**Background**

A rental firm hires out handling robots to plants that make display panels and battery cells in clean rooms. Its machines change site several times a year, run three shifts, and are driven into their end stops by new operators. It needs a floor-standing, six-axis jointed robot arm that lifts panels and cell trays with the customer's own gripper.

**Goals**

- Carry 133 kg, gripper included, with its centre of mass up to 200 mm ahead of the tool face.
- Reach 2,656 mm from the swivel axis to the wrist centre.
- Swing at least 150° to each side.
- Turn at 110°/s or more on the three main axes and 200°/s or more on the three wrist axes.
- Return to a taught point within ±0.3 mm.
- Hold the load in any pose when power fails.
- After a full-speed run into the end of the swing, work again after a repair on site.
- Let a fitter reset every axis to zero on site with simple tools.

**Constraints**

- 300 robots a year.
- Mass up to 1,250 kg, without the control cabinet.
- Air of ISO 14644-1 class 6; enclosure to IP54.
- Floor: a 35 mm steel plate with eight M20 threads, at (±210, ±300) and (±300, ±210) mm from the swivel axis.
- Tool face, to suit the customers' grippers: six M10 threads on a 125 mm circle, as in ISO 9409-1, round a 50 H7 recess 8 mm deep.
- Supply: three-phase 200 V motor power, 24 V and 5 V from a separate cabinet, plugged in at the rear of the base.
- Gripper wiring for 115 V and 1 A must be available on the upper arm.
- The maker is a medium-sized machine builder with machining, gear cutting, sheet metal, welding, paint and assembly. It buys from foundries, forges, moulders, extruders, spring makers and suppliers of drives and electrics.

---

## What 133 kg at 2.66 m asks

The worst pose has the lower arm 80° forward and the forearm stretched out. The load then hangs 2.77 m ahead of the shoulder: 133 × 9.81 × 2.77 = 3.6 kN m. The arm's own weight adds about 4.3 kN m (estimate), so the shoulder sees 7.9 kN m. The elbow sees 133 × 9.81 × 1.69 = 2.2 kN m, plus about 1.1 kN m of forearm and wrist. The wrist sees 133 × 9.81 × 0.425 = 0.55 kN m.

Links of 305 mm (swivel to shoulder), 1,100 mm (lower arm) and 1,250 mm with a 210 mm offset (forearm) give the reach: 305 + 1,100 sin 80° + √(1,250² + 210²) = 2,656 mm.

## Where the weight goes

| Choice | Taken | Rejected | Why it loses |
|---|---|---|---|
| Elbow drive | Motor at the elbow | Motor in the turret with a parallel link | Saves 28 kg × 9.81 × 1.08 m = 0.3 kN m at the shoulder, but adds exposed pivots |
| Wrist motors | At the elbow, driving through shafts | At the wrist | 34 kg moved 1.2 m out adds 0.4 kN m to an elbow already past its rating |
| Shoulder balance | Springs inside the lower arm | Counterweight 0.5 m behind the shoulder | The same 2.6 kN m takes 530 kg and breaks the 1,250 kg limit |
| Swivel cables | Up through the axis | Loop round the base | A loop sweeps 165° each way and rubs |

## Springs that save the shoulder motor

Without help, the shoulder motor would need 7,900 / 203.5 × 1.2 = 47 N m, with a sixth lost to friction. It gives 36. Two nested coil springs therefore pull between a pin 890 mm up the arm and an anchor 108 mm above the shoulder. They pull 14 kN upright and 24 kN at 80° forward, where the lever is 108 mm: 2.6 kN m. About 5.3 kN m is left, or 31 N m at the motor.

The springs are wound in opposite hands and run greased against acetal sleeves in a closed can. The rod's outer nut can be run down to the can to hold them while a pin is fitted.

## Torque, axis by axis

Each joint is carried by the main bearings of a bought two-stage cycloidal reducer; the bend joint has a ball bearing on its far side as well. "Gives" is the lesser of reducer and motor.

| Axis | Needs, kN m | Gives, rated / peak | Ratio | Top speed |
|---|---|---|---|---|
| Swivel | Acceleration only | 3.1 / 7.8 | 154 | 130°/s |
| Shoulder | 5.3 | 6.1 / 13.5 | 203.5 | 130°/s |
| Elbow | 3.3 | 3.1 / 7.8 | 171 | 130°/s |
| Roll | 0.6, wrist bent | 0.745 / 1.22 | 85 | 230°/s |
| Bend | 0.6 | 0.745 / 1.9 | 84 | 230°/s |
| Twist | Acceleration only | 0.41 / 1.02 | 70 | 305°/s |

The shoulder motor turns fastest: 130 / 6 × 203.5 = 4,410 rpm, against 4,500 allowed.

The balancer pulls 0.3 m to one side of the shoulder bearing, which tilts it with 7.2 kN m. A swivel stop at peak torque adds about 6.6. The bearing is rated for 15.

## A swivel stop made to bend

A full-speed stop at full reach must absorb about 5.3 kJ (estimate). A rigid stop would pass that into the castings. Instead, a mild-steel T hangs under the turret, and its stem meets a urethane buffer on the base 2° past the ±165° range. The stem is 30 mm thick and 52 mm wide at its root, so it yields right through at 235 × 30 × 52² / 4 = 4.8 kN m and bends in its own plane. A milled pocket takes the force, and four M16 screws release the T for renewal. Shoulder and elbow have urethane pads.

## Three shafts through one forearm

Module 2 spur gears behind the forearm drive three concentric splined shafts. The innermost is 15 mm across and 892 mm long. Held only at its ends it would whirl at about 2,300 rpm, yet it runs at 2,900. Two bushes in the shaft around it raise the whirl to about 5,900 rpm.

Mitre gears carry bend and twist round the wrist. Roll therefore also turns the other two motors, and bend turns the twist motor; the controller compensates.

## Castings and the rest

At 300 a year, sand patterns suit the large hollow links. They ask for draft and 3 mm of stock on milled faces. The lower arm is a box about 268 × 201 mm at mid-length with 13 mm walls. There the shoulder's peak torque gives only about 16 MPa, so strength does not set the wall. Near the shoulder the arm is open on one side, and its front and back thicken to as much as 45 mm; the stress there is still to be worked out.

| Pieces | Material | Process |
|---|---|---|
| Base, turret, lower arm, wrist body | Ductile iron | Sand-cast, milled |
| Elbow housing, forearm, bend housing, harness bridge, user box | Aluminium A356 | Sand-cast, milled |
| Roll drum, bend cover | Aluminium 6061-T6 | Turned |
| Spur gears and pinions | 16MnCr5 | Turned, hobbed, nitrided, seats ground |
| Balancer and anchor pins | 16MnCr5 | Turned, hardened, ground |
| Drive shafts | 42CrMo4 | Bright bar or tube, splined |
| Tool flange | C45 | Turned, drilled, slotted |
| Balancer can and ends, anchor | S355 | Sawn, turned or laser-cut; partly welded |
| Springs | Spring steel | Coiled, ground, shot-peened, preset |
| Swivel stop | S235 | Plasma-cut, milled |
| Steel covers, straps | DC01 | Laser-cut, bent |
| Gaskets | NBR | Laser-cut |

Nitriding distorts little, so the hobbed flanks need no grinding. Each reducer's pilot centres its joint. A dowel in a radial slot only sets the angle, so an error in the dowel's radius cannot jam the joint.

Motors, reducers, mitre gears, bearings, seals, buffers and connectors are bought.

## Keeping grease in and cables whole

Lip seals close the turning joints, O-rings the reducer and motor flanges, and gaskets the electrical boxes. Two 32 mm conduits and two 17 mm motor leads rise through a 90 mm tube on the swivel axis. They are held at the base's entry plate and at the top of the bridge, so about a metre of cable shares the twist. The conduits then follow the lower arm in free loops to a terminal box on the elbow, which carries two user sockets.

## Building and servicing it

1. Bolt the swivel reducer and stop to the turret, and the turret to the base.
2. Add the swivel motor, the shoulder drive and the bridge.
3. Fit the closed balancer in the lower arm, hang the arm, then slide in the anchor and pin the rod.
4. Build elbow, forearm and shafts on the bench, slide the wrist on to the splines, and bolt this upper arm to the lower arm.
5. Fit harness and covers, fill with grease, and pin each axis at zero.

The terminal box's cover carries nothing, so terminals are reached with every lead in place. One battery keeps all six encoders' positions between sites.

## Check against the brief

| Target | Verdict |
|---|---|
| 133 kg, 200 mm ahead | Missed at the elbow: the level forearm asks 3.3 kN m against 3.1 rated. The 7.8 kN m peak covers short moves only, so steady work with the full load needs a shorter reach. Before release the elbow must get a reducer rated at 3.7 kN m or more, enough even if forearm and wrist weigh a third more than estimated, with castings to suit and a higher current limit in its amplifier. Its motor can drive that at the same ratio: 3,700 / 171 × 1.2 = 26 of 36 N m. The model still has the elbow reducer rated at 3.1 kN m and the castings made for it |
| Reach 2,656 mm | Met |
| Swing 150° | Met, 165° |
| 110 and 200°/s | Top speeds met: 130, and 230 or more. A lift at full reach and speed draws 5.3 × 2.27 / 0.83 = 14 kW from a 7.5 kW motor, so before release its torque curve must allow 31 N m at 4,410 rpm for a lift's length, or the motor must grow |
| ±0.3 mm | To be tested |
| Hold without power | Spring-applied brakes on all six motors; to be tested |
| Crash into the swivel stop | Missed on paper: the T pushes back with up to 140 kN × 0.26 m = 36 kN m. As 6.6 of every 7.8 reaches the shoulder bearing, it sees 31 + 7.2 = 38, and bears 30 in an emergency stop. The T must bend further at less force, and the elbow and wrist bearings be worked out, before a test |
| Zero on site | Met, with gauge pins, a pinned bar and an angle |
| 300 a year | The processes suit it; machining and assembly hours for six a week are not yet summed |
| Three shifts | Not shown: work out reducer, spring and cable life from the customers' duty |
| 1,250 kg | Met, 1,120 kg, which leaves 130 for the larger elbow reducer and castings |
| ISO class 6, IP54 | To be tested |
| Floor, tool face, supply | Met: eight M20; six M10 on 125 mm round a 50 mm recess; two rear connectors |
| Gripper wiring | Met, two sockets for 115 V and 1 A |

Weak spots still open:

- The shoulder bearing reaches 13.8 of 15 kN m when the swivel brakes at peak torque at full lean. On estimated weights that is too close: sum it again with weighed parts and the larger elbow reducer.
- The twist train has about 2 minutes of arc of play at the flange (estimate). At 0.5 m off the axis that is 0.3 mm, half the ±0.3 mm band; if the other axes' play fills the rest, the spline sockets need a closer fit.
- The conduit loops flex in the open, so they are the first place to count particles. If they shed too many, they need closed sleeves.

design.py (build123d, millimetres) builds the pieces and their assembly, and ends with product, the parts list, where each made piece names the folder of its shop programs. Its other words: bodies: what moves as one, the first standing still; joins: how the copies of a body hold; joints: a tree, each at 0 in the pose drawn; loops: pins that close a linkage; couples: gears, screws, belts and cables; springs: their two ends; cables: drawn only; order: each copy with the way it comes from, and how far; show: about six seconds of the product at work; stands: false if it is held, hung or bolted down; mounted: what a wall, door or bench holds; yearly: how many are made in a year; spec: the ratings, loads, sizes and flows of such a product; drives: what moves each axis; tools: tool points with their payload. Part 1 of 6:

FILE: design.py
"""Six-axis clean-room handling robot, 133 kg payload, 2,656 mm reach."""

import functools
import math
from typing import NamedTuple

from build123d import *


X, Y, Z = Vector(1, 0, 0), Vector(0, 1, 0), Vector(0, 0, 1)
CUT = Mode.SUBTRACT
UP = (Align.CENTER, Align.CENTER, Align.MIN)


# ---------------------------------------------------------------- shop standards

STOCK, DRAFT, LEAD_IN, BREAK = 3, 1.5, 0.8, 0.5  # on cast faces; degrees; on milled seats; on turned edges
PLAY, MILLED_PLAY, RELIEF = 0.04, 0.12, 2  # off a spigot's diameter; the same in a milled seat; behind a bearing's turning ring
TIGHT, SNUG, SLIP = 0.02, 0.01, 0.02  # in a press fit; on a ball bearing's seat (k5, M6); round an outer ring that slides (H7)
RING_CORNER = 0.3
END_FLOAT, SEAL_OVER, LIP_GRIP = 0.5, 0.2, 0.3  # behind the floating bearing of a pair; a lip seal's outside over its seat; its lip into the shaft
DRILL_POINT, DRILLED_TO = 118, 21  # degrees; bores up to this are drilled, and keep their edges
PITCH = {3: 0.5, 4: 0.7, 5: 0.8, 6: 1, 8: 1.25, 10: 1.5, 12: 1.75, 16: 2, 20: 2.5}
CLEARANCE = {3: 3.4, 4: 4.5, 5: 5.5, 6: 6.6, 8: 9, 10: 11, 12: 13.5, 16: 17.5, 20: 22}
HEAD = {3: (5.5, 2.5), 4: (7, 3), 5: (8.5, 4), 6: (10, 5), 8: (13, 6), 10: (16, 8), 12: (18, 10), 16: (24, 14), 20: (30, 17)}  # ISO 4762: head, key
NUT, THIN_NUT, FLOOR_WASHER = {8: (13, 6.8)}, {20: (30, 10)}, (21, 37, 3)  # ISO 4032, ISO 4035: flats, height; ISO 7089
TOOTHED_WASHER, SEALING_WASHER = (6.4, 11, 0.7), (4.1, 7, 1)  # DIN 6798 A bites through the paint; a bonded seal
THICK_WASHER = {5: (5.3, 15, 2), 10: (10.5, 25, 4)}  # DIN 7349
COUNTERBORE = {8: 15, 10: 18, 20: 33}
TOOLING_D = 9  # holes by which a casting is screwed to the machine's table
GREASE_PLUG, DRAIN_PLUG, PLUG_SUNK = (10, 1, 8, 5), (16, 1.5, 10, 8), 1.5  # DIN 906: thread, pitch, length, key


class Holes(NamedTuple):
    """Equal holes in one face, whose normal points out of the metal."""

    face: Plane
    spots: list
    d: float
    depth: float
    kind: str = "drill"  # drill, tap or ream
    through: bool = False
    sink: tuple = (0, 0)  # counterbore: diameter, depth
    pitch: float = 0
    beyond: float = 1.5  # drilled beyond a reamer's end
    gallery: float = 0  # the drill runs on to this depth

    @property
    def drill(self):
        return round(self.d - self.pitch + 1e-6, 1) if self.kind == "tap" else round(2 * self.d - 1) / 2 if self.kind == "ream" else self.d

    @property
    def drill_depth(self):
        return self.gallery or self.depth + (0 if self.through else {"tap": 2 * self.pitch, "ream": self.beyond, "drill": 0}[self.kind])

    @property
    def point(self):
        return self.drill / 2 / math.tan(math.radians(DRILL_POINT / 2))

    @property
    def places(self):
        return [self.face.location * Pos(u, v) for u, v in self.spots]


class Seat(NamedTuple):
    """A round face or bore that is milled in a casting: d to inner across, its floor depth under the mouth."""

    floor: Plane
    d: float
    inner: float
    depth: float = 0
    fit: str = ""  # "bore" or "spigot": the wall that locates a part; "relief": a plain step
    solid: bool = False  # not cast in


class Pad(NamedTuple):
    """A rectangular face that is milled on a casting."""

    floor: Plane
    length: float
    width: float
    corner: float = 10
    depth: float = STOCK  # more in a pocket, whose walls are milled too


class Slot(NamedTuple):
    """A milled slot with round ends, which lies along its face's x."""

    face: Plane
    length: float
    width: float
    depth: float


def on(at, out, x=None):
    return Plane(at, x_dir=x or (Y if abs(out.X) > 0.9 else X), z_dir=out)


def back(face, by=0):
    """The face that lies on this one, or by further along its normal, and looks the other way."""
    return Plane(face.origin + face.z_dir * by, x_dir=face.x_dir, z_dir=-face.z_dir)


def polar(r, angle):
    return r * math.cos(math.radians(angle)), r * math.sin(math.radians(angle))


def ring(pcd, count):
    return [polar(pcd / 2, (k + 0.5) * 360 / count) for k in range(count)]


def groups(pcd, count, step):
    """Three groups of holes, one over each post of a reducer's carrier."""
    return [polar(pcd / 2, post + (k - (count - 1) / 2) * step) for post in (60, 180, 300) for k in range(count)]


def corners(length, width):
    return [(a * length / 2, b * width / 2) for a, b in ((1, 1), (-1, 1), (-1, -1), (1, -1))]


def pair(apart):
    return [(-apart / 2, 0), (apart / 2, 0)]


def box(x0, x1, y0, y1):
    return [(x1, y1), (x0, y1), (x0, y0), (x1, y0)]


def moved(spots, by):
    return [(u + by[0], v + by[1]) for u, v in spots]


def tapped(face, spots, m, depth, through=False):
    return Holes(face, spots, m, depth, "tap", through, pitch=PITCH[m])


def cleared(face, spots, m, depth, sink=0):
    return Holes(face, spots, CLEARANCE[m], depth, "drill", True, (COUNTERBORE[m], sink) if sink else (0, 0))


def drilled(face, spots, d, depth):
    return Holes(face, spots, d, depth, "drill", True)


def reamed(face, spots, d, depth, through=False):
    return Holes(face, spots, d, depth, "ream", through)


def gauged(face, d, depth):
    """A blind hole for a pin, reamed in a jig down to the drill's point."""
    return Holes(face, HERE, d, depth, "ream", beyond=0)


def plugged(face, spots, depth):
    return Holes(face, spots, GREASE_PLUG[0], depth, "tap", True, pitch=GREASE_PLUG[1])


HERE = [(0, 0)]

# ---------------------------------------------------------------- axes

SHOULDER_X, SHOULDER_Z = 305, 700
ARM_L, FOREARM_UP, FOREARM_L, WRIST_L = 1100, 210, 1250, 225
LEAN = 20
ARM = Pos(SHOULDER_X, 0, SHOULDER_Z) * Rot(0, -LEAN, 0)
ELBOW = Pos((ARM * Pos(0, 0, ARM_L)).position)
WRIST = ELBOW * Pos(FOREARM_L, 0, FOREARM_UP)
FLOOR = Location()
SITE_PLATE = 35  # the base is bolted to a steel plate this thick, which the site anchors on its floor; heights count from the base's feet


# ---------------------------------------------------------------- bought drives


class Reducer(NamedTuple):
    """A two-stage cycloidal reducer. z runs from the motor's side of the case flange toward the output."""

    flange: tuple  # diameter, thickness
    spigot: tuple  # diameter, length
    nose: tuple  # diameter, end
    carrier: tuple  # diameter, output face
    discs: tuple  # from, to
    bore: list  # (diameter, end) from the motor's side
    case_m: int
    case_spots: list
    out_m: int
    out_spots: list
    dowel: tuple  # diameter, radius
    ratio: float
    seal: tuple = ()  # the lip seal in the nose, which runs on the carrier: outside, width
    face_ring: int = 0  # bore of the O-ring in the output face, which parts the grease from the screws' way out
    pilot: tuple = ()  # diameter, height


SWIVEL_RV = Reducer((460, 22), (400, 12), (400, 97), (340, 107), (16, 66), [(120.2, 34), (102, 107)], 12, ring(430, 16), 16, groups(280, 4, 20), (10, 140), 35.61, (364, 10), 240)
SHOULDER_RV = Reducer((395, 28), (344, 55), (346, 58), (310, 72), (-22, 30), [(57, -19), (38, 72)], 12, ring(368, 16), 16, groups(230, 5, 15), (10, 115), 203.52, (330, 9), 190)
ELBOW_RV = Reducer((320, 25), (270, 35), (272, 62), (235, 75), (-6, 38), [(57, 1), (38, 75)], 12, ring(296, 16), 12, groups(195, 5, 15), (10, 97), 171, (255, 9), 160)
ROLL_RV = Reducer((222, 17), (180, 14), (168, 64), (140, 88), (9, 55), [(50.2, -4), (60.2, 4), (50.2, 30.2), (54, 88)], 8, ring(204, 12), 10, ring(116, 16), (6, 40), 32.54, (), 92)
BEND_RV = Reducer((218, 14), (160, 22), (170, 42), (140, 48), (-4, 26), [(30.2, -12), (40.2, -4), (30.2, 32), (50, 52)], 8, ring(200, 16), 10, groups(100, 3, 20), (6, 50), 57, (154, 6), 114, (78, 4))
TWIST_RV = Reducer((156, 12), (118, 24), (122, 38), (100, 43), (-4, 22), [(20.2, -14), (28.2, -6), (20.2, 30)], 8, ring(138, 8), 10, ring(76, 6), (6, 30), 57, (114, 7), 0, (40, 4))
CARRIER_SET_BACK, RING_PINS, DISC_GAP = 6, 40, 0.4
CORD, GROOVE_DEPTH, GROOVE_W, SPIGOT_GROOVE = 2.5, 2, 3.4, 6  # O-rings; from the flange
NOSE_RING, NOSE_RING_AT = ROLL_RV.nose[0] - 2 * GROOVE_DEPTH, ROLL_RV.flange[1] + SPIGOT_GROOVE  # seals the roll reducer in the drum that holds its lip seal
DOWEL_L, DOWEL_HOLE = 20, 12
SLOT_DEPTH, SLOT_FLOAT = DOWEL_L / 2 + 1, 0.5  # for a carrier's dowel, which is free each way along it


class Motor(NamedTuple):
    """An AC servo motor. z runs from its flange along the shaft; the main one's sockets look toward +x, the small one's to the rear."""

    flange: tuple  # side, thickness, corner
    pilot: tuple  # diameter, height
    body: tuple  # side, length, where the screws' notches begin
    encoder: tuple  # diameter, end
    shaft: tuple  # diameter, length
    key: tuple  # width, top from the axis
    m: int
    pcd: float
    end_m: int
    core: tuple  # the stator's outside, bore and rear end
    bearing: tuple  # outside, width
    seal: tuple  # the oil seal in the pilot: shaft, outside, width
    sockets: list  # power and brake; encoder
    plugs: list  # diameter, length


MAIN = Motor((220, 20, 24), (200, 4), (208, 158, 68), (96, 220), (35, 55), (10, 20.5), 12, 235, 10, (184, 126, -108), (72, 17), (35, 50, 7), [on((128, 0, -130), X), on((56, 0, -195), X)], [(44, 95), (20, 40)])
SMALL = Motor((130, 12, 8), (110, 4), (126, 178, 42), (62, 235), (24, 45), (8, 15), 8, 145, 8, (108, 66, -122), (52, 15), (24, 38, 7), [on((47, 0, -186), -Z), on((0, 0, -241), -Z)], [(26, 45), (16, 24)])
PLUG_THREAD, PLUG_WALL, SHIELD, AIR_GAP, END_THREAD = 8, 3, 8, 1, 26
MOTOR_WALL, MOTOR_WELL, PILOT_DEPTH, HUB_GAP, ANGLED_PLUG = 24, (228, 228, 30), 5, 6, (40, 62)
ELBOW_PLUG_TURN = -45  # its outlet looks up, away from the stop lug's track
MOTOR_BOSS, MOTOR_THREAD = (28, 4), 18  # inside the grease room, so that the motor's threads stay blind
INPUT_HUB_D, INPUT_HUB_END, INPUT_GEAR = 55, 65, (36, 23)
INPUT_SEAL, TUBE_SEAL, SHAFT_SEAL, DRUM_SEAL, FORK_SEAL = (55, 72, 8), (100, 120, 12), (48, 62, 8), (140, 165, 12), (80, 105, 7.5)
B61824, B61914, B61814, B61910, B61908, B61907 = (120, 150, 16), (70, 100, 16), (70, 90, 10), (50, 72, 12), (40, 62, 12), (35, 55, 10)
B16013, B61802, B6005, B6003, B6001 = (65, 100, 11), (15, 24, 5), (25, 47, 12), (17, 35, 10), (12, 28, 8)


def motor_spots(motor):
    return ring(motor.pcd, 4)


def motor_ring(motor):
    return motor.pilot[0] + 4


def motor_end(motor):
    return tapped(Plane.XY.offset(motor.shaft[1]), HERE, motor.end_m, END_THREAD)


def motor_pilot(face, inner):
    """The pilot (H8) under a main motor, whose shaft runs along the face's normal."""
    return Seat(back(face, PILOT_DEPTH), MAIN.pilot[0] + PLAY, inner, PILOT_DEPTH, "bore", True)


def motor_seats(face):
    return [motor_pilot(face, INPUT_SEAL[0]), Seat(back(face, PILOT_DEPTH + INPUT_SEAL[2]), INPUT_SEAL[1], INPUT_SEAL[0], INPUT_SEAL[2], "bore", True)]


def dowel_slot(face, dowel):
    """The pilot centres the joint and the dowel only clocks it, so the dowel's slot points to the axis."""
    d, r = dowel
    return Slot(face.shift_origin(face.from_local_coords((r, 0))), d + PLAY + 2 * SLOT_FLOAT, d + PLAY, SLOT_DEPTH)


def reducer_seats(face, rv, rim, located):
    return [Seat(face, rv.flange[0] + 4, rv.spigot[0] - 10, rim), Seat(face.offset(-located), rv.spigot[0], rv.spigot[0] - 10, located, "bore")]


# ---------------------------------------------------------------- base

FOOT_R, FOOT_FRONT, FOOT_SIDE, FOOT_UNDER, FOOT_TOP, FOOT_PAD_D = 395, 378, 353, 5, 32, 52
FLOOR_BOLTS = [(a * p, b * q) for p, q in ((210, 300), (300, 210)) for a, b in corners(2, 2)]
BASE_TOP, DECK_UNDER, DECK_SEAT, DECK_TOP, SWIVEL_Z = 250, 190, 215, 221, 322
DRUM = [(0, 20), (268, 20), (268, 34), (241, 46, 30), (235, BASE_TOP, 5), (0, BASE_TOP)]
DRUM_ROOM = [(0, -10), (226, -10), (220, 100), (214, 176), (200, DECK_UNDER), (160, DECK_UNDER), (157, DECK_UNDER - STOCK), (123, DECK_UNDER - STOCK), (120, DECK_UNDER),
             (45, DECK_UNDER), (45, DECK_TOP), (200, DECK_TOP), (205, 226), (206, 300), (0, 300)]
SIDE_BOX_L, SIDE_BOX_TOP, SIDE_WINDOW, BOX_WALL = 264, 160, (208, 96), 16
BOX_BLEND = (241, 30, 14)  # the drum's radius at the foot; the blends beside a box, and on it
REAR_X, REAR_BOX_L, REAR_BOX_W, REAR_NECK_W, REAR_TOP, REAR_LIP, REAR_WINDOW = -465, 130, 504, 344, 170, (30, 17), (300, 104)
SIDE_FACES = [on((0, side * FOOT_SIDE, 87), side * Y) for side in (-1, 1)]
REAR_FACE = on((REAR_X, 0, 92), -X)
SIDE_PLATE, SIDE_PLATE_SPOTS = (256, 142, 3), corners(236, 122)
CONNECTOR_PLATE, CONNECTOR_PLATE_SPOTS, CONNECTOR_GASKET_T = (344, 144, 4), [*corners(324, 124), *corners(108, 124)], 3
ENTRY_FACE, ENTRY_PLATE, ENTRY_SPOTS, ENTRY_WINDOW = on((-262, 0, 88), -X), (116, 92, 16), corners(100, 76), (80, 64)  # a wall shuts the connectors' room off from the open drum
REAR_BOSS = (on((-346, -113, REAR_TOP + 8), Z), 30)
TUBE_COLLAR, TUBE_TOP, TUBE_BORE = (108, 9), 402, 90
TUBE_RING_Z, TUBE_FLOAT = DECK_SEAT - TUBE_COLLAR[1] / 2, 0.2
EDGE_BUSH = (72, 98, 4, 14)  # bore, lip, its thickness, shank: at both ends of the tube
# The swivel's grease goes in at the turret's roof, down through gears and discs, and out at the reducer's lowest point: a port in its carrier, over a gallery in the deck.
DRAIN_ANGLE, DRAIN_R, DRAIN_D, DRAIN_RING, DRAIN_MOUTH_R, DRAIN_Z = 138, 150, 10, 14, 236, (DECK_UNDER + DECK_SEAT) / 2
DRAIN_PORT, DRAIN_WAY = polar(DRAIN_R, DRAIN_ANGLE), Vector(*polar(1, DRAIN_ANGLE))
BASE_DRAIN = Holes(on(DRAIN_WAY * DRAIN_MOUTH_R + Z * DRAIN_Z, DRAIN_WAY, Z), HERE, DRAIN_PLUG[0], DRAIN_PLUG[2] + 4, "tap", pitch=DRAIN_PLUG[1], gallery=DRAIN_MOUTH_R - DRAIN_R + DRAIN_D / 2)
# The black T hangs under the turret. Its stem meets a buffer on a lug of the base 2 degrees past the range, and bends in its own plane, with nothing in its way.
# A crash at full speed and reach (5.3 kJ) pushes it back 45 mm, with 80 rising to 140 kN; T and buffer are then renewed.
# The ends of the bar pass that force to a milled pocket. Its length takes the moment, 20 kN m, with 46 kN in the outer screw, which is tightened to 110 kN.
SWIVEL_RANGE, STOP_BEYOND = 165, 2
STOP_R, STOP_T, STOP_BAR, STOP_STEM, STOP_ROOT_R = 260, 30, (270, 60), (52, 40, 104), 8  # the stem's width at root and tip, and its length
STOP_SUNK, STOP_PLAY, STOP_TENON = 10, 0.2, 14
STOP_SEAT, STOP_SPOTS = on((0, -STOP_R, SWIVEL_Z + STOP_SUNK), -Z), pair(130) + pair(230)
STOP_POCKET = Pad(STOP_SEAT, STOP_BAR[0] + STOP_PLAY, STOP_T + 22, 10, STOP_SUNK)
STOP_PLATE = [(side * u / 2, v) for side in (1, -1) for u, v in [(STOP_STEM[1], -STOP_BAR[1] - STOP_STEM[2]), (STOP_STEM[0], -STOP_BAR[1] - STOCK), (STOP_BAR[0] + 2 * STOCK, -STOP_BAR[1] - STOCK),
                                                                 (STOP_BAR[0] + 2 * STOCK, STOCK)][::side]]
STOP_BACK = Pad(on((0, 0, STOP_T / 2), Y), STOP_BAR[0] + 24, STOP_T + 20)
STOP_HEAD_SEATS = [Pad(on((side * 97, -STOP_BAR[1], STOP_T / 2), -Y), 102, STOP_T + 22) for side in (-1, 1)]
STOP_BOLTS = cleared(on((0, -STOP_BAR[1], STOP_T / 2), -Y), STOP_SPOTS, 16, STOP_BAR[1])
BUFFER, BUFFER_Z, STOP_LUG_TOP, STOP_LUG_R, STOP_LUG_FLOOR = (25, 10, 8, 12), 180, 195, (220, 282), (box(-70, 70, 216, 296), 36)  # the buffer's diameter, height, stud and its length
STEM_AT_LIMITS = [Rot(0, 0, side * (SWIVEL_RANGE + STOP_BEYOND)) * Pos(side * (STOP_STEM[1] / 2 + 1.5 + BUFFER[1]), 0) for side in (1, -1)]
BUFFER_FACES = [Plane(stem * on((0, -STOP_R, BUFFER_Z), -side * X).location) for stem, side in zip(STEM_AT_LIMITS, (1, -1))]
STOP_LUG = [tuple((stem * Pos(0, -r)).position)[:2] for stem, side in zip(STEM_AT_LIMITS, (1, -1)) for r in STOP_LUG_R[::side]]
# Each axis is mastered with a gauge pin through two reamed holes, one on each of its links. The swivel's meet at ZERO_SWIVEL, the shoulder's at ZERO_LEAN,
# the elbow's with the forearm square to the lower arm, the wrist's as drawn. Roll takes a bar with two pins, and twist an angle on the flange's dowel holes.
ZERO_SWIVEL, ZERO_LEAN, ZERO_PINS = -25, 73, {"swivel": 10, "shoulder": 22, "elbow": 8, "roll": 6, "bend": 6, "twist": 6}
ZERO_POST, ZERO_POST_AT, ZERO_POST_SPOTS = (90, 50, 55), on((60, 318, SIDE_BOX_TOP), Z), pair(56)
ZERO_POST_HOLES = [cleared(Plane.XY.offset(ZERO_POST[2]), ZERO_POST_SPOTS, 10, ZERO_POST[2]), reamed(Plane.XY.offset(ZERO_POST[2]), HERE, ZERO_PINS["swivel"], ZERO_POST[2], True)]
ZERO_POST_PAD, ZERO_POST_DOWEL = Pad(ZERO_POST_AT, ZERO_POST[0] + 10, ZERO_POST[1] + 10), reamed(ZERO_POST_AT, HERE, ZERO_PINS["swivel"], DOWEL_L / 2)

BASE_PADS = [Seat(on((x, y, 0), -Z), FOOT_PAD_D + 8, 0) for x, y in FLOOR_BOLTS]
BASE_UNDER_SEATS = [Seat(on((0, 0, DECK_UNDER), -Z), 322, 238)]
BASE_TOP_SEATS = [Seat(on((0, 0, DECK_SEAT), Z), SWIVEL_RV.carrier[0], TUBE_BORE - 4, DECK_TOP - DECK_SEAT, "bore", True),
                  Seat(on((0, 0, DECK_SEAT - TUBE_COLLAR[1]), Z), TUBE_COLLAR[0], TUBE_BORE - 4, TUBE_COLLAR[1], "bore", True)]
BASE_TOOLING = drilled(on((0, 0, FOOT_TOP), Z), corners(510, 510), TOOLING_D, FOOT_TOP - FOOT_UNDER)
BASE_FEET = cleared(on((0, 0, FOOT_TOP), Z), FLOOR_BOLTS, 20, FOOT_TOP)
BASE_CARRIER = cleared(on((0, 0, DECK_UNDER), -Z), SWIVEL_RV.out_spots, 16, DECK_SEAT - DECK_UNDER)
BASE_DOWEL = dowel_slot(on((0, 0, DECK_SEAT), Z), SWIVEL_RV.dowel)
BASE_EARTH = tapped(ENTRY_FACE, [(96, 18)], 6, 11)
BASE_JIG = [BASE_FEET, BASE_CARRIER, BASE_EARTH, *(tapped(face, SIDE_PLATE_SPOTS, 6, 12) for face in SIDE_FACES), tapped(REAR_FACE, CONNECTOR_PLATE_SPOTS, 6, 12),
            tapped(ZERO_POST_AT, ZERO_POST_SPOTS, 10, BOX_WALL, True), tapped(on((0, 0, FOOT_TOP), Z), corners(480, 560), 12, FOOT_TOP - FOOT_UNDER, True),
            tapped(ENTRY_FACE, ENTRY_SPOTS, 6, 11), tapped(REAR_BOSS[0], HERE, 8, 12), tapped(on((237, 9, 183), X), HERE, 8, 12),
            drilled(on((0, 0, FOOT_TOP), Z), corners(496, 460), 12, FOOT_TOP - FOOT_UNDER), *(tapped(face, HERE, BUFFER[2], BUFFER[3] + 1) for face in BUFFER_FACES),
            BASE_DRAIN, drilled(on((0, 0, DECK_SEAT), Z), [DRAIN_PORT], DRAIN_D, DECK_SEAT - DRAIN_Z - 2)]

# ---------------------------------------------------------------- turret

PLATE_TOP, PLATE_POCKET, ROOF_TOP, BOSS_TOP, GEAR_ROOM_TOP, GEAR_ROOM_R = 366, 20, 392, 404, 370, 196
PLATE = [(388, 40), (235, 150), (160, 345), (-90, 345), (-290, 130), (-290, -130), (-172, -318), (-118, -322), (-108, -304), (52, -304), (62, -322), (196, -322), (206, -304), (388, -290)]
PLATE_HOLLOW = [(364, 20), (-264, 20), (-264, -124), (-158, -284), (364, -270)]
ROOF = [(0, 350), (226, 350), (222, ROOF_TOP, 20), (0, ROOF_TOP)]
BRIDGE_BOSS = box(-100, 76, -78, 116)
SWIVEL_MODULE, SWIVEL_TEETH, SWIVEL_GEAR_Z, SWIVEL_GEAR_W = 2.5, (24, 104), 342, 22
SWIVEL_MOTOR_ANGLE, SWIVEL_MOTOR_Z = -109, 492
SWIVEL_MOTOR = on((*polar(SWIVEL_MODULE * sum(SWIVEL_TEETH) / 2, SWIVEL_MOTOR_ANGLE), SWIVEL_MOTOR_Z), -Z, -Y)
PEDESTAL = [(0, 10), (104, 10), (104, 24), (88, 30), (79, 42), (77, 110), (82, 124), (82, 140), (0, 140)]
PINION_BEARING_AT = 86  # from the motor's flange, close above the teeth
PINION_SEAT = Seat(back(SWIVEL_MOTOR, PINION_BEARING_AT + B61914[2] + RELIEF), B61914[1] + SLIP, 72, B61914[2] + 3 * RELIEF, "bore")
PEDESTAL_ROOM = [(0, -10), (57, -10), (57, 78), (53, 82), (B61914[1] / 2 - STOCK, 82), (B61914[1] / 2 - STOCK, 101), (38, 101), (38, 130), (0, 130)]
CHEEK_R, CHEEK_RIM, CHEEK_WALL_Y, CHEEK_WALL = 208, 25, -125, 20
SHOULDER_MOTOR = on((SHOULDER_X, -90, SHOULDER_Z), Y, -Z)
SHOULDER_SEAT = on((SHOULDER_X, -5, SHOULDER_Z), Y)
SHOULDER_LOCATED = 37
CHEEK = [(0, CHEEK_RIM), (CHEEK_R, CHEEK_RIM, 3), (CHEEK_R, -62, 30), (194, -82, 14), (186, -122, 32), (0, -122)]
CHEEK_FOOT = [(386, 356), (390, 372), (412, 530), (432, 610), (330, 690), (104, 690), (92, 356)]
CHEEK_ROOM = [(370, PLATE_TOP), (392, 530), (392, 600), (118, 600), (112, PLATE_TOP)]
FRONT_RIB = [(360, box(348, 386, -205, -100)), (540, box(378, 413, -152, -100)), (680, box(440, 470, -116, -90))]
REAR_RIB = [(356, box(80, 108, -168, -100)), (545, box(84, 112, -164, -100)), (675, box(108, 140, -118, -80))]
JUNCTION_FACE, JUNCTION_BOX, JUNCTION_ROOM, JUNCTION_WINDOW = on((176, -230, 460), -Y), box(96, 256, 358, 548), box(110, 242, 396, 532), (92, 104)
JUNCTION_LID, JUNCTION_LID_SPOTS, GASKET_T = (124, 136, 2), corners(108, 120), 1
LEAD_D, UPPER_LEAD_D, ENCODER_LEAD_D, CABLE_BUSH, JUNCTION_WALL = 17, 15, 7, (30, 38, 22), 14  # the bush's hole, lip and nose
BUSH_FACES = [on((96, -194, z), -X) for z in (415, 455)]  # the upper lead passes under the flange of the swivel motor's pedestal
CHEEK_SLOT, CHEEK_WINDOW = on((400, -64, 436), X, Vector(0, 0.8, 0.6)), box(150, 340, 404, 470)
LUG_R, LUG_W, LUG_H, PAD_D, PAD_L, STRAP_T, STRAP_W = {"shoulder": 243, "elbow": 215}, 44, 48, 56, 43, 3, 56
PAD_REACH = LUG_W / 2 + STRAP_T + PAD_L
SHOULDER_LUG_ANGLE, SHOULDER_PAD_Y, ELBOW_PAD_Y, OVERRUN = 13, 15, 71, 3
SHOULDER_RANGE = (-60, 80)  # forward from upright
ELBOW_RANGE = (-75, 150)  # upward from square to the lower arm; the controller counts -137 to 150 from the level and keeps within this
BALANCER_Y, EYE_GAP = 306, 45
ANCHOR_FOOT_AT, ANCHOR_FOOT, ANCHOR_FOOT_SPOTS = on((50, BALANCER_Y, PLATE_TOP - STOCK), Z), (220, EYE_GAP, 90), [(x, 0) for x in (-90, -35, 35, 90)]
SWIVEL_SEAT, SUN_BEARING_SEAT = on((0, 0, SWIVEL_Z), -Z), on((0, 0, GEAR_ROOM_TOP + B61824[2]), -Z)
TUBE_SEAL_SEAT = SUN_BEARING_SEAT.offset(-RELIEF - TUBE_SEAL[2])


def stop_lug(angle, side, r, r_out, face=PAD_REACH):
    """A lug on a joint's rim, in x and z about the joint: the pad meets it when the arm's lug stands at angle from upright."""
    a = math.radians(angle)
    lug = [(face, r - 40), (face, r_out), (PAD_REACH + 30, r_out - 17), (PAD_REACH + 84, r - 76), (PAD_REACH + 50, r - 80)]
    return [(side * u * math.cos(a) + s * math.sin(a), s * math.cos(a) - side * u * math.sin(a)) for u, s in lug]


CHEEK_LUGS = [stop_lug(SHOULDER_LUG_ANGLE + limit + side * OVERRUN, side, CHEEK_R, 254) for limit, side in zip(SHOULDER_RANGE, (-1, 1))]
CHEEK_LUG_Y, CHEEK_EAR_Y = (-17, 22), -42
CHEEK_EAR = stop_lug(SHOULDER_LUG_ANGLE + SHOULDER_RANGE[1] + OVERRUN, 1, CHEEK_R, 254, 26)
ZERO_BOSS = on((138, 66, 186), -Y)  # on the lower arm
CHEEK_ZERO = reamed(on((Pos(SHOULDER_X, CHEEK_EAR_Y - ZERO_BOSS.origin.Y, SHOULDER_Z) * Rot(0, ZERO_LEAN, 0) * ZERO_BOSS.location).position, -Y), HERE, ZERO_PINS["shoulder"], CHEEK_LUG_Y[0] - CHEEK_EAR_Y, True)
PLATE_ZERO = reamed(SWIVEL_SEAT.shift_origin((Rot(0, 0, -ZERO_SWIVEL) * ZERO_POST_AT.location).position + Z * (SWIVEL_Z - SIDE_BOX_TOP)), HERE, ZERO_PINS["swivel"], PLATE_TOP - SWIVEL_Z, True)
TURRET_UNDER_SEATS = [Seat(SWIVEL_SEAT, 476, SWIVEL_RV.spigot[0] - 20), Seat(SWIVEL_SEAT.offset(-SWIVEL_RV.spigot[1] - 1), SWIVEL_RV.spigot[0], 2 * GEAR_ROOM_R - 6, SWIVEL_RV.spigot[1] + 1, "bore"),
                      Seat(SUN_BEARING_SEAT, B61824[1] - SNUG, 108, B61824[2], "bore"), Seat(SUN_BEARING_SEAT.offset(-RELIEF), 136, 108, RELIEF, "relief"), Seat(TUBE_SEAL_SEAT, TUBE_SEAL[1], 100, TUBE_SEAL[2], "bore")]
TURRET_TOP_PADS = [Pad(back(SWIVEL_MOTOR), MAIN.flange[0] + 8, MAIN.flange[0] + 8), Pad(ANCHOR_FOOT_AT, ANCHOR_FOOT[0] + 8, ANCHOR_FOOT[1] + 8)]
TURRET_TOP_SEATS = [motor_pilot(SWIVEL_MOTOR, 108), PINION_SEAT]
TURRET_INNER_SEATS = reducer_seats(SHOULDER_SEAT, SHOULDER_RV, CHEEK_RIM - SHOULDER_SEAT.origin.Y, SHOULDER_LOCATED)
TURRET_OUTER_SEATS = [Pad(back(SHOULDER_MOTOR), *MOTOR_WELL), *motor_seats(SHOULDER_MOTOR)]
TURRET_TOOLING = drilled(on((0, 0, PLATE_TOP), Z), [(-250, 90), (-250, -90), (-110, 265), (300, -240)], TOOLING_D, PLATE_TOP - SWIVEL_Z)
TURRET_UNDER_HOLES = [tapped(SWIVEL_SEAT, SWIVEL_RV.case_spots, 12, 22), tapped(STOP_SEAT, STOP_SPOTS, 16, 23.5), PLATE_ZERO]
TURRET_TOP_HOLES = [tapped(back(SWIVEL_MOTOR), motor_spots(MAIN), 12, MOTOR_WALL, True)]
TURRET_INNER_HOLES = [tapped(SHOULDER_SEAT, SHOULDER_RV.case_spots, 12, 26)]
TURRET_OUTER_HOLES = [tapped(back(SHOULDER_MOTOR), motor_spots(MAIN), 12, MOTOR_THREAD)]
TURRET_PLUGS = [plugged(on((0, 0, ROOF_TOP), Z), [(-150, 60), (40, 165)], ROOF_TOP - GEAR_ROOM_TOP), plugged(on((SHOULDER_X, -55, SHOULDER_Z + CHEEK_R - 1), Z), HERE, 36)]
BRIDGE_SPOTS = [(x, 94) for x in (-68, -22, 24)]
TURRET_JIG = [*TURRET_PLUGS, CHEEK_ZERO, tapped(on((0, 0, BOSS_TOP), Z), BRIDGE_SPOTS, 8, 17), tapped(ANCHOR_FOOT_AT, ANCHOR_FOOT_SPOTS, 16, PLATE_TOP - STOCK - SWIVEL_Z, True), tapped(JUNCTION_FACE, JUNCTION_LID_SPOTS, 5, 9)]

BRIDGE_Y, BRIDGE_STEP, BRIDGE_WALL = (-28, 72), 8, 7
BRIDGE = [(42, BOSS_TOP), (42, 824), (-60, 828), (-318, 850), (-318, 640), (-150, 612), (-88, 540), (-88, BOSS_TOP)]
BRIDGE_PANEL = [(36, 540), (36, 752), (-310, 752), (-310, 648), (-146, 620), (-82, 546)]
BRIDGE_ROOM = [(33, 380), (33, 815), (-60, 819), (-308, 840), (-308, 648), (-145, 620), (-79, 543), (-79, 380)]
BRIDGE_ARCH, BRIDGE_CAP, BRIDGE_FOOT = (-252, 690, 76), (5, 22, 70, 20), (box(-94, 62, -62, 110), 12)
BRIDGE_WINDOWS, BRIDGE_MOUTH = [box(-66, 22, 520, 690), box(-150, -62, 715, 819)], box(-238, -166, -12, 63)  # to lay the harness and to clamp it; its way out
BRIDGE_FUNNEL = [((0, 0, BOSS_TOP), 104), ((-9, 21, 500), 78)]  # round and on the swivel's axis where it takes the harness from the tube
HARNESS_SEAT, HARNESS_CLAMP, HARNESS_SPOTS, HARNESS_SUNK = on((-100, -9, 768), Y, Z), (96, 30, 74), pair(78), 5
BRIDGE_SOLE = Pad(on((-16, 24, BOSS_TOP), -Z), 164, 180)
BRIDGE_FOOT_HOLES = cleared(on((0, 0, BOSS_TOP + BRIDGE_FOOT[1]), Z), BRIDGE_SPOTS, 8, BRIDGE_FOOT[1])
TIE_FACE, TIE_SPOTS, TIE_HOLE, TIE_T = on((-100, BRIDGE_Y[0], 790), -Y), pair(56), (0, -28), 2
TIE_PLATE = [(-42, 8), (42, 8), (42, -8), (8, -8), (8, -36), (-8, -36), (-8, -8), (-42, -8)]
BRIDGE_HOLES = [BRIDGE_FOOT_HOLES, drilled(on((0, BRIDGE_Y[0], 0), -Y), [(-292, 780)], 22, BRIDGE_WALL), tapped(TIE_FACE, TIE_SPOTS, 5, BRIDGE_WALL, True),
                tapped(on((0, BRIDGE_Y[0] - BRIDGE_STEP, 0), -Y), [(-150, 738)], 8, BRIDGE_WALL + BRIDGE_STEP, True), tapped(HARNESS_SEAT, HARNESS_SPOTS, 8, 13)]

# ---------------------------------------------------------------- lower arm: x forward, z along it from the shoulder

ARM_OUT, ARM_WALL, ARM_CHAMFER = 395, 13, 1.2
# along the arm, inner face's y, its half width, the arm's half width
ARM_ROWS = [(-20, 70, 112, 176), (90, 66, 88, 172), (190, 84, 60, 161), (290, 123, 56, 150), (400, 164, 66, 141), (510, 194, 77, 134), (610, 213, 86, 130),
            (710, 220, 93, 128), (810, 209, 94, 127), (910, 184, 94, 129), (1010, 170, 100, 137), (1110, 172, 108, 146)]
ARM_BELLY = {90: 4, 190: 8, 290: 8, 400: 6, 510: 3, 610: 1}  # the back stands out this much further, where the balancer swings toward it
# Toward the shoulder, where the arm is open and has its windows, front and back grow thicker inward and the room's outer corners are filled.
ARM_LINING = {90: (32, 70), 190: (26, 70), 290: (13, 68), 400: (4, 42)}  # along: more wall, the corners' radius
CAN_WAY = [(0, 380), (69, 380), (69, 712), (34, 752), (0, 752)]  # kept free in that lining for the balancer at both ends of its swing: radius, from its pin
LOW_HUB, HIGH_HUB = (205, 31, 188, 95), (175, 128, 160, 200)  # radius, rim's y, cup's radius, cup's floor
LOW_SCOOP = [(-260, 84), (-120, 125), (-40, 222), (105, 250), (200, 312), (312, 400), (312, 460), (-260, 460)]  # along, y
HIGH_SCOOP = [(936, 400), (1000, 335), (1070, 252), (1135, 212), (1320, 208), (1320, 460), (936, 460)]
ELBOW_SEAT = on((0, 100, 0), Y)
LOW_FACE = on((0, SHOULDER_SEAT.origin.Y + SHOULDER_RV.carrier[1], 0), -Y, Z.rotate(Axis.Y, LEAN))
HIGH_FACE = on((0, ELBOW_SEAT.origin.Y + ELBOW_RV.carrier[1], ARM_L), -Y, -Z)
HUB_PILOT, HUB_TAPER, HUB_RIM = 8, 36, 9
PIVOT_S, ANCHOR_R, PIN_D, PIVOT_BOSS_D, PIVOT_GAP, PIN_DEPTH = 890, 108, 25, 64, 44, 155
COVER_S, COVER_WINDOW_D = 700, 90
COVER_FACES = [on((0, 212, COVER_S), -Y), on((0, 399, COVER_S), Y)]
KEEPER_FACE, KEEPER, KEEPER_SPOTS, KEEPER_PAD = on((0, 399, PIVOT_S), Y), (62, 62, 3), corners(46, 46), 68
ARM_COVER, ARM_COVER_SPOTS, COVER_PAD = (134, 134, 2.5), corners(110, 110), 140
COVER_PAD_T, COVER_RELIEF = 16, 126  # the far pad is cored to this thickness from inside, so that the wall feeds it
CLAMP, CLAMP_SPOTS, CONDUIT_D, CONDUIT_APART, CONDUIT_UP = (110, 40, 68), pair(92), 32, 38, 42
ARM_CLAMP_FACES = [on((0, 399, s), Y) for s in (420, 818)]
INNER_WINDOW, FRONT_WINDOW = (408, 62, 58), (134, 212, 80, 42)  # along, width, length; along, y, length, width
BUMPER, BUMPER_FACE = (76, 64, 58), Plane(Rot(0, 115, 0) * Pos(0, 102, 220))
BUMPER_SPOTS, PAD_FLOOR = pair(40), 8
LOW_LUG = Plane(Rot(0, SHOULDER_LUG_ANGLE, 0) * Pos(0, SHOULDER_PAD_Y, LUG_R["shoulder"]))
HIGH_LUG = Plane(Pos(0, ELBOW_PAD_Y, ARM_L - LUG_R["elbow"]) * Rot(0, 180, 0))
LUG_WEB, LUG_WEB_Y = 20, (47, 130)  # ties each lug to its hub, from these y on
LUG_GUSSET, LUG_GUSSET_W = [(108, 872), (225, 872), (225, 762), (108, 858)], 28  # y, along: from the elbow's lug down to the inner face
ZERO_RIB = [(166, 110), (172, 222), (60, 226), (60, 150)]
ELBOW_ZERO, ELBOW_EAR, ELBOW_EAR_Y = polar(200, 92), (32, 32), (142, 162)  # x and z from the elbow
ARM_INNER_SEATS = [Seat(LOW_FACE, SHOULDER_RV.carrier[0], 0, HUB_PILOT, "bore"), Seat(HIGH_FACE, ELBOW_RV.carrier[0], 0, HUB_PILOT, "bore")]
LOW_BOLTS = cleared(back(LOW_FACE, LOW_FACE.origin.Y - LOW_HUB[3]), SHOULDER_RV.out_spots, 16, LOW_HUB[3] - LOW_FACE.origin.Y)
HIGH_BOLTS = cleared(back(HIGH_FACE, HIGH_FACE.origin.Y - HIGH_HUB[3]), ELBOW_RV.out_spots, 12, HIGH_HUB[3] - HIGH_FACE.origin.Y)
ARM_OUTER_SEATS = [Seat(LOW_BOLTS.face, 268, 192), Seat(HIGH_BOLTS.face, 228, 162)]
ARM_INNER_PADS = [Pad(COVER_FACES[0], COVER_PAD + 6, COVER_PAD + 6)]
ARM_OUTER_PADS = [Pad(COVER_FACES[1], COVER_PAD + 6, COVER_PAD + 6), *(Pad(face, CLAMP[0] + 12, CLAMP[1] + 12) for face in ARM_CLAMP_FACES), Pad(KEEPER_FACE, KEEPER_PAD + 6, KEEPER_PAD + 6)]
ARM_DOWELS = [dowel_slot(LOW_FACE, SHOULDER_RV.dowel), dowel_slot(HIGH_FACE, ELBOW_RV.dowel)]
ARM_TOOLING = [drilled(on(face.offset(HUB_PILOT).origin, -Y, way), [polar(r, a) for a in (-32, 0, 32)], TOOLING_D, 42) for face, way, r in ((LOW_FACE, -Z, 169), (HIGH_FACE, Z, 139))]
ARM_PIN_HOLE = gauged(KEEPER_FACE, PIN_D, PIN_DEPTH)
ARM_PLUGS = [plugged(holes.face, HERE, holes.depth) for holes in (LOW_BOLTS, HIGH_BOLTS)]
ARM_JIG = [LOW_BOLTS, HIGH_BOLTS, ARM_PIN_HOLE, tapped(KEEPER_FACE, KEEPER_SPOTS, 6, 11), *ARM_PLUGS, tapped(COVER_FACES[0], ARM_COVER_SPOTS, 6, 11),
           tapped(COVER_FACES[1], ARM_COVER_SPOTS, 6, COVER_PAD_T, True), *(tapped(face, CLAMP_SPOTS, 8, 22, True) for face in ARM_CLAMP_FACES),
           *(tapped(on(lug.origin + lug.x_dir * LUG_W / 2, lug.x_dir, Y), HERE, 10, LUG_W, True) for lug in (LOW_LUG, HIGH_LUG)), tapped(BUMPER_FACE, BUMPER_SPOTS, 10, 19.5), gauged(ZERO_BOSS, ZERO_PINS["shoulder"], 24),
           tapped(ZERO_BOSS, [(0, 22), (20, 8), (-32, 24)], 6, 10), tapped(on((80, 215, 615), -Y), HERE, 8, 7),
           reamed(on((ELBOW_ZERO[0], ELBOW_EAR_Y[1], ARM_L + ELBOW_ZERO[1]), Y), HERE, ZERO_PINS["elbow"], ELBOW_EAR_Y[1] - ELBOW_EAR_Y[0], True),
           tapped(on((0, 208, 808), Vector(0, -1, -0.18).normalized(), X), corners(58, 36), 10, 18, True), tapped(on((0, 130, 308), Vector(0, -1, 0.41).normalized(), X), pair(46), 10, 18, True)]

# ---------------------------------------------------------------- balancer, inside the lower arm: z from its top pin toward the anchor

# The springs pull 14 kN upright and 24 kN at full lean, where they take 2,580 N m off the shoulder. Both are shot-peened, and run in grease in acetal guides.
# Their ends are ground, and they are preset to solid: 785 and 730 MPa in shear, where EN 13906 allows 840. At full lean they work at 625 and 565 MPa, over 60 mm short of solid.
# They are pressed into the welded can before its head is bolted on. The rod's outer nut, run down to the foot, holds them while a pin is fitted or the head is off; then it locks the eye.
EYE, EYE_BUSH, EYE_THREAD = (55, 40, 56), (25, 30, 40), 26  # width, thickness, pin to end; a sealed bush that needs no grease
EYE_BORE = EYE_BUSH[1] - TIGHT
CAN_D, CAN_WALL, CAN_TO, CAN_END_T, HEAD_T, COLLAR_T = 130, 3, 702, 6, 20, 15
CAN_BORE, COLLAR_AT = CAN_D - 2 * CAN_WALL, EYE[2] + HEAD_T
CAN_FROM = COLLAR_AT + COLLAR_T
CAN_OUTLINE = [p for a, b in corners(2, 2) for p in [(a * 70, b * 22), (a * 46, b * 82)][:: int(a * b)]]
CAN_SPOTS, CAN_CORNER = corners(72, 132), 20
CAN_HEAD_BOLTS, CAN_PLUG = cleared(back(Plane.XY), CAN_SPOTS, 12, HEAD_T), plugged(back(Plane.XY), [(0, 46)], HEAD_T)
COLLAR_THREADS = tapped(back(Plane.XY), CAN_SPOTS, 12, COLLAR_T, True)
LINER, GUIDE, GUIDE_L = (CAN_BORE, 3), (77, 3), 480  # outside, wall: round the outer spring, and between the two
LINER_SLIT = 5  # along one side, so that the liner takes the size of the can's drawn bore
ROD_D, ROD_BUSH, PISTON_T, PISTON_HUB, PISTON_RECESS = 20, (20, 23, 15), 15, (45, 50), (34, 22)
SPRINGS = [(116, 19, 21, 750), (70, 12, 34, 700)]  # outside, wire, active coils, free length; the inner one is left-handed
ANCHOR = Vector(SHOULDER_X, BALANCER_Y, SHOULDER_Z + ANCHOR_R)
PIVOT = (ARM * Pos(0, BALANCER_Y, PIVOT_S)).position
CAN = on(PIVOT, (ANCHOR - PIVOT).normalized(), Y)
PINS_APART = (ANCHOR - PIVOT).length
PISTON_AT, IN_EYE = 92, 23
ROD_FROM, ROD_TO, ROD_THREADS = PISTON_AT + PISTON_RECESS[1], round(PINS_APART - EYE[2] + IN_EYE), (42, 41)
SPRING_FROM, SPRINGS_TO = PISTON_AT + PISTON_T, (CAN_TO - CAN_END_T, 688)
ROD_NUTS = [CAN.offset(PISTON_AT + PISTON_HUB[1]), back(CAN, PINS_APART - EYE[2])]
PISTON_VENTS = drilled(Plane.XY.offset(SPRING_FROM), pair(GUIDE[0] - GUIDE[1]), 6, PISTON_T)
ANCHOR_T = 20
ANCHOR_PLATE = [(-45, 376), (160, 376), (260, 446), (352, 446), (366, 560), (346, 850), (262, 850), (170, 660), (120, 575), (-45, 480)]  # 190 wide at its neck, which the pull bends with 31 MPa
ANCHOR_CLAMP_AT, ANCHOR_CORNER = (298, 535), 24
ANCHOR_BORE = reamed(Plane.XY.offset(ANCHOR_T), [(ANCHOR.X, ANCHOR.Z)], PIN_D, ANCHOR_T, True)
ANCHOR_THREADS = [tapped(Plane.XY.offset(ANCHOR_T), moved(spots, at), m, ANCHOR_T, True) for spots, at, m in ((CLAMP_SPOTS, ANCHOR_CLAMP_AT, 8), (KEEPER_SPOTS, ANCHOR_BORE.spots[0], 6))]
ANCHOR_FOOT_BOLTS = cleared(Plane.XY.offset(ANCHOR_FOOT[2]), ANCHOR_FOOT_SPOTS, 16, ANCHOR_FOOT[2])
EYE_HOLE, ROD_CHAMFER = tapped(on((EYE[2], 0, 0), X), HERE, ROD_D, EYE_THREAD), 1

# ---------------------------------------------------------------- elbow housing: from the elbow's axis

BARREL_R, BARREL_RIM, ELBOW_LOCATED = 180, 122, 30
BARREL = [(0, BARREL_RIM), (BARREL_R, BARREL_RIM, 3), (BARREL_R - 3, 18, 20), (0, 18)]
ELBOW_MOTOR = on((0, 35, 0), Y, -X)
CASE_X, CASE_FRONT, CASE_ROOM_X, ROOT_X, ROOT_D, ROOT_SPIGOT = 156, 280, (180, 268), 298, 270, (190, 10)
CASE = [(135, -105), (135, 162), (-135, 162), (-135, 30), (-192, 30), (-192, -105)]  # y and z about the forearm
CASE_RIB = [(124, -40), (98, -4), (98, 42), (124, 72)]  # inside the far wall, it carries the far web's pull through to the forearm's flange
CASE_ROOM = [(124, -95), *CASE_RIB, (124, 152), (-125, 152), (-125, 20), (-182, 20), (-182, -95)]
CASE_BOSSES = [(box(220, 270, 248, 350), 116, 126), (box(242, 270, 172, 232), -184, -172)]  # keep the side threads out of the grease
# The gear case stands on a gusset and hangs on two webs, which run out into its rear wall.
WEB_TOP, WEB_COVE = 224, 14
SIDE_WEB, SIDE_WEB_Y = [(20, 150), (34, 216), (100, 216), (124, WEB_TOP), (175, WEB_TOP), (175, 40)], ((18, 52), (86, 118))
CASE_ARCH, CASE_ARCH_X = 46, (CASE_X + 4, 224)  # blends the gusset into the case's underside

BARREL_LUGS = [stop_lug(180 + limit + side * OVERRUN, side, BARREL_R, 222) for limit, side in zip(ELBOW_RANGE, (-1, 1))]
BARREL_LUG_Y = (48, 92)
GUSSET = [*BARREL_LUGS[0][:2], (BARREL_LUGS[0][1][0], 70), (264, 80), (274, 110), (150, 110)]  # its underside is the lower stop; its nose runs out into the forearm's boss
GUSSET_CORE = (on((186, 40, 70), Y), 46)  # from the far side
WRIST_MODULE, GEAR_W = 2, 16
# teeth of pinion and gear, the motor's angle about the forearm, the gear's rear face
ROLL_PAIR, BEND_PAIR, TWIST_PAIR = (32, 84, 54.4, 248), (52, 78, 197, 222), (52, 64, 125.6, 196)
FOREARM_AXIS = on((0, 0, FOREARM_UP), X)
ROOT_FACE = FOREARM_AXIS.offset(ROOT_X)
ROOT_SPOTS, ROOT_DOWEL = ring(240, 16), (10, 120)


def wrist_motor(stage, socket):
    y, z = polar(WRIST_MODULE * (stage[0] + stage[1]) / 2, stage[2])
    return on((CASE_X, y, FOREARM_UP + z), X, socket)


WRIST_MOTORS = [wrist_motor(ROLL_PAIR, -Y), wrist_motor(BEND_PAIR, -Y), wrist_motor(TWIST_PAIR, -Y)]
REAR_BEARING_X = CASE_ROOM_X[0]
WAVE_WASHER, WAVE_COUNT, WAVE_ROOM, WAVE_PRESS = (39, 46.5, 0.5), 3, 2, 0.2  # nested behind the rear bearing, they hold the three gears' bearings to their shoulders, also with the forearm upright
ELBOW_INNER_SEATS = reducer_seats(ELBOW_SEAT, ELBOW_RV, BARREL_RIM - ELBOW_SEAT.origin.Y, ELBOW_LOCATED)
ELBOW_OUTER_SEATS = [Pad(back(ELBOW_MOTOR), *MOTOR_WELL), *motor_seats(ELBOW_MOTOR)]
ELBOW_FRONT_SEATS = [Seat(ROOT_FACE, ROOT_D + 12, ROOT_SPIGOT[0] - 14), Seat(ROOT_FACE.offset(-GROOVE_DEPTH), ROOT_SPIGOT[0] + 2 * GROOVE_W, ROOT_SPIGOT[0] - 10, GROOVE_DEPTH, "relief"),
                     Seat(ROOT_FACE.offset(CASE_ROOM_X[1] - ROOT_X - 1), ROOT_SPIGOT[0], ROOT_SPIGOT[0] - 10, ROOT_X - CASE_ROOM_X[1] + 1 - GROOVE_DEPTH, "bore"),
                     Seat(FOREARM_AXIS.offset(REAR_BEARING_X - WAVE_ROOM), B6005[1] + SLIP, 0, B6005[2] + WAVE_ROOM, "bore", True)]
ELBOW_REAR_PADS = [Pad(back(face), SMALL.flange[0] + 2, SMALL.flange[0] + 2) for face in WRIST_MOTORS]
ELBOW_REAR_SEATS = [Seat(back(face, MOTOR_WALL + 1), SMALL.pilot[0] + PLAY, SMALL.pilot[0] - 10, MOTOR_WALL + 1, "bore") for face in WRIST_MOTORS]
ELBOW_INNER_HOLES = [tapped(ELBOW_SEAT, ELBOW_RV.case_spots, 12, 29)]
ELBOW_OUTER_HOLES = [tapped(back(ELBOW_MOTOR), motor_spots(MAIN), 12, MOTOR_THREAD)]
ELBOW_FRONT_HOLES = [tapped(ROOT_FACE, ROOT_SPOTS, 10, 21), reamed(ROOT_FACE, [(ROOT_DOWEL[1], 0)], ROOT_DOWEL[0], DOWEL_L / 2)]
ELBOW_REAR_HOLES = [tapped(back(face), motor_spots(SMALL), 8, 16) for face in WRIST_MOTORS]
ELBOW_TOOLING = [*(drilled(on((0, y0, 0), -Y), [(76, 192), (128, 196), (128, 160)], TOOLING_D, y1 - y0) for y0, y1 in SIDE_WEB_Y), drilled(ROOT_FACE.offset(STOCK), [polar(120, a) for a in (-90, -112.5)], TOOLING_D, 66)]
ELBOW_PLUGS = [plugged(on((225, 0, FOREARM_UP + CASE[1][1]), Z), HERE, 10), plugged(on((225, -60, FOREARM_UP + CASE[0][1]), -Z), HERE, 10), plugged(on((0, 65, -BARREL_R + 1), -Z), HERE, 46)]
USER_BOX_X, USER_BOX_Y, USER_BOX_Z = (176, 400), (138, 309), (222, 368)
USER_BOX_SPOTS = [(x, z) for x in (232, 262) for z in (262, 336)]
BARREL_FACE, BARREL_PAD, BARREL_PAD_X = on((0, BARREL[-1][1], 0), -Y), (104, 30, 3), 147
STAY_THREADS = tapped(BARREL_FACE, [(-134, 32), (-134, 66)], 8, 16)
ELBOW_JIG = [*ELBOW_PLUGS, STAY_THREADS, tapped(BARREL_FACE.offset(BARREL_PAD[2]), [(BARREL_PAD_X, 24), (BARREL_PAD_X, -24)], 8, 12),
             tapped(on((0, USER_BOX_Y[0], 0), Y), [(x, -z) for x, z in USER_BOX_SPOTS], 6, 14), tapped(on((GUSSET[1][0], 47, 46), X), corners(30, 28), 6, 10),
             tapped(on((168, CASE[2][0], FOREARM_UP + 118), -Y), [(0, -18), (0, 18)], 6, 6), tapped(on((252, CASE[4][0], FOREARM_UP - 8), -Y), [(0, -18), (0, 18)], 8, 11),
             tapped(on((0, CASE[4][0], FOREARM_UP), -Y), [(199, -5), (264, 10)], 5, 5), tapped(BARREL_FACE, [(-86, -127), (8, -127)], 8, 12),
             gauged(on((ELBOW_ZERO[0], BARREL_LUG_Y[1], ELBOW_ZERO[1]), Y), ZERO_PINS["elbow"], 16)]

# ---------------------------------------------------------------- forearm: z from the elbow housing's face

FOREARM_END, ROOT_T, NOSE_D, NOSE_T, NOSE_WALL = 657, 22, 228, 25, 626
FOREARM = [(0, -ROOT_SPIGOT[1]), (ROOT_SPIGOT[0] / 2 + STOCK, -ROOT_SPIGOT[1]), (ROOT_SPIGOT[0] / 2 + STOCK, -STOCK), (ROOT_D / 2, -STOCK), (ROOT_D / 2, ROOT_T), (78, ROOT_T, 30), (72, 110, 300),
           (72, FOREARM_END - NOSE_T, 36), (NOSE_D / 2, FOREARM_END - NOSE_T, 3), (NOSE_D / 2, FOREARM_END + STOCK), (0, FOREARM_END + STOCK)]
ROOT_BEARING_END, ROOT_SEAL_END, SHAFT_WAY = 34, 44, 52  # the roll gear's front bearing and its seal
FOREARM_ROOM = [(0, -20), (B61814[1] / 2 - STOCK, -20), (B61814[1] / 2 - STOCK, -STOCK), (B61910[1] / 2 - STOCK, -STOCK), (B61910[1] / 2 - STOCK, ROOT_BEARING_END - 1), (SHAFT_WAY / 2, ROOT_BEARING_END - 1), (SHAFT_WAY / 2, 49),
                (39, 49), (44, 38), (46, 18), (61, 18), (63, 22), (63, 608), (61, 612), (SHAFT_WAY / 2, 612), (SHAFT_WAY / 2, NOSE_WALL), (70, NOSE_WALL), (87, 634), (87, FOREARM_END + 10), (0, FOREARM_END + 10)]
NOSE_FACE = Plane.XY.offset(FOREARM_END)
FOREARM_ROOT_SEATS = [Seat(back(Plane.XY), ROOT_D + 8, ROOT_SPIGOT[0] - MILLED_PLAY, ROOT_SPIGOT[1], "spigot"), Seat(back(Plane.XY), B61814[1] + SLIP, 62, B61814[2], "bore"), Seat(back(Plane.XY, RELIEF), 82, 62, RELIEF, "relief", True),
                      Seat(back(Plane.XY, ROOT_BEARING_END + RELIEF), B61910[1] + SLIP, SHAFT_WAY - 4, ROOT_BEARING_END, "bore"), Seat(back(Plane.XY, ROOT_SEAL_END), SHAFT_SEAL[1], SHAFT_WAY - 4, SHAFT_SEAL[2], "bore", True)]
FOREARM_NOSE_SEATS = [Seat(NOSE_FACE, NOSE_D + 8, 166), Seat(NOSE_FACE.offset(-16), ROLL_RV.spigot[0], ROLL_RV.spigot[0] - 10, 16, "bore"),
                      Seat(Plane.XY.offset(NOSE_WALL - SHAFT_SEAL[2]), SHAFT_SEAL[1], SHAFT_WAY - 4, SHAFT_SEAL[2], "bore", True)]
FOREARM_BOLTS = cleared(Plane.XY.offset(ROOT_T), ROOT_SPOTS, 10, ROOT_T)
FOREARM_SCREW_SEAT = Seat(FOREARM_BOLTS.face, ROOT_D + 8, 213)  # milled; a hardened washer spreads each screw's 48 kN on it to 135 MPa
FOREARM_DOWEL = reamed(back(Plane.XY), [(ROOT_DOWEL[1], 0)], ROOT_DOWEL[0], DOWEL_HOLE)
FOREARM_NOSE_HOLES = tapped(NOSE_FACE, ROLL_RV.case_spots, 8, 17)
FOREARM_PLUGS = [plugged(back(Plane.XY, -ROOT_SPIGOT[1]), ring(110, 4), 28), plugged(Plane.XY.offset(NOSE_WALL), ring(110, 4), 14)]  # the fixture's tie rods pass here
ROLL_PLUGS = [plugged(on(way * NOSE_D / 2 + Z * 640, way), HERE, 28) for way in (X, -Y)]
ZERO_BLOCK, ZERO_SPOTS = (60, 16, 10), pair(36)
ZERO_BLOCK_HOLES = [cleared(Plane.XY.offset(ZERO_BLOCK[2]), ZERO_SPOTS, 5, ZERO_BLOCK[2]), reamed(Plane.XY.offset(ZERO_BLOCK[2]), HERE, ZERO_PINS["roll"], ZERO_BLOCK[2], True)]
FOREARM_ZERO = on((-NOSE_D / 2 - 3, 0, FOREARM_END - 13), -X)
DRUM_T, DRUM_END = 9, 81
DRUM_FLAT, NOSE_FLAT = Pad(on((-91, 0, 46), -X), 60, 12, 5), Pad(on((-58, 0, 22), -X), 50, 10, 4)  # on the roll drum, and on the twist reducer's nose


def zero_holes(face):
    """Under a zero block: its screws, and the gauge pin's seat in the casting."""
    return [tapped(face, ZERO_SPOTS, 5, 8), gauged(face, ZERO_PINS["roll"], 8)]


# ---------------------------------------------------------------- wrist: from its centre

ROLL_OUT = ROOT_X + FOREARM_END + ROLL_RV.carrier[1] - FOREARM_L
WRIST_ROOT_D, WRIST_ROOT_T, WRIST_PILOT = 164, 22, 4
NECK_W, NECK_H, NECK_R, HEAD_R, HEAD_Y, HEAD_ROOM_R, HEAD_MOUTH = 88, 80, 28, 62, 52, 53, BEND_RV.pilot[0]
# The fork's oval cheek runs in a 16013 (C 22.5 kN, C0 19.6 kN), which takes 5.4 kN at most under the rated load and 13 kN when the elbow brakes. A lip seal outside it shuts the head.
HEAD_FAR_Y, FORK_BEARING_Y, BEARING_LEDGE = 58, 38, 88
ROLL_FACE = on((ROLL_OUT, 0, 0), -X)
WRIST_AXIS = on((0, 0, 0), X)
BEND_FACE = on((0, -HEAD_Y, 0), -Y)
BIG_MITRE, SMALL_MITRE = (2.5, 28, 11, 59, 48, 35 - SNUG), (2, 22, 9, 28, 17.5, 12)  # module, teeth, face, apex to back, hub, bore (35 M6; 12 H7)
BIG_SHIM, SMALL_SHIM = (35.1, 41, 0.5), (12.1, 17, 0.5)  # behind each mitre gear, picked in steps of 0.05 to set the backlash
BIG_SHOULDER, SMALL_SHOULDER = BIG_MITRE[3] + BIG_SHIM[2], SMALL_MITRE[3] + SMALL_SHIM[2]
SLEEVE_CORE, RAM_WAY, END_CAP, END_CAP_AT = (60, -186, -76), 50, (55, 7), 48  # the press reaches the mitre gears through the head's front
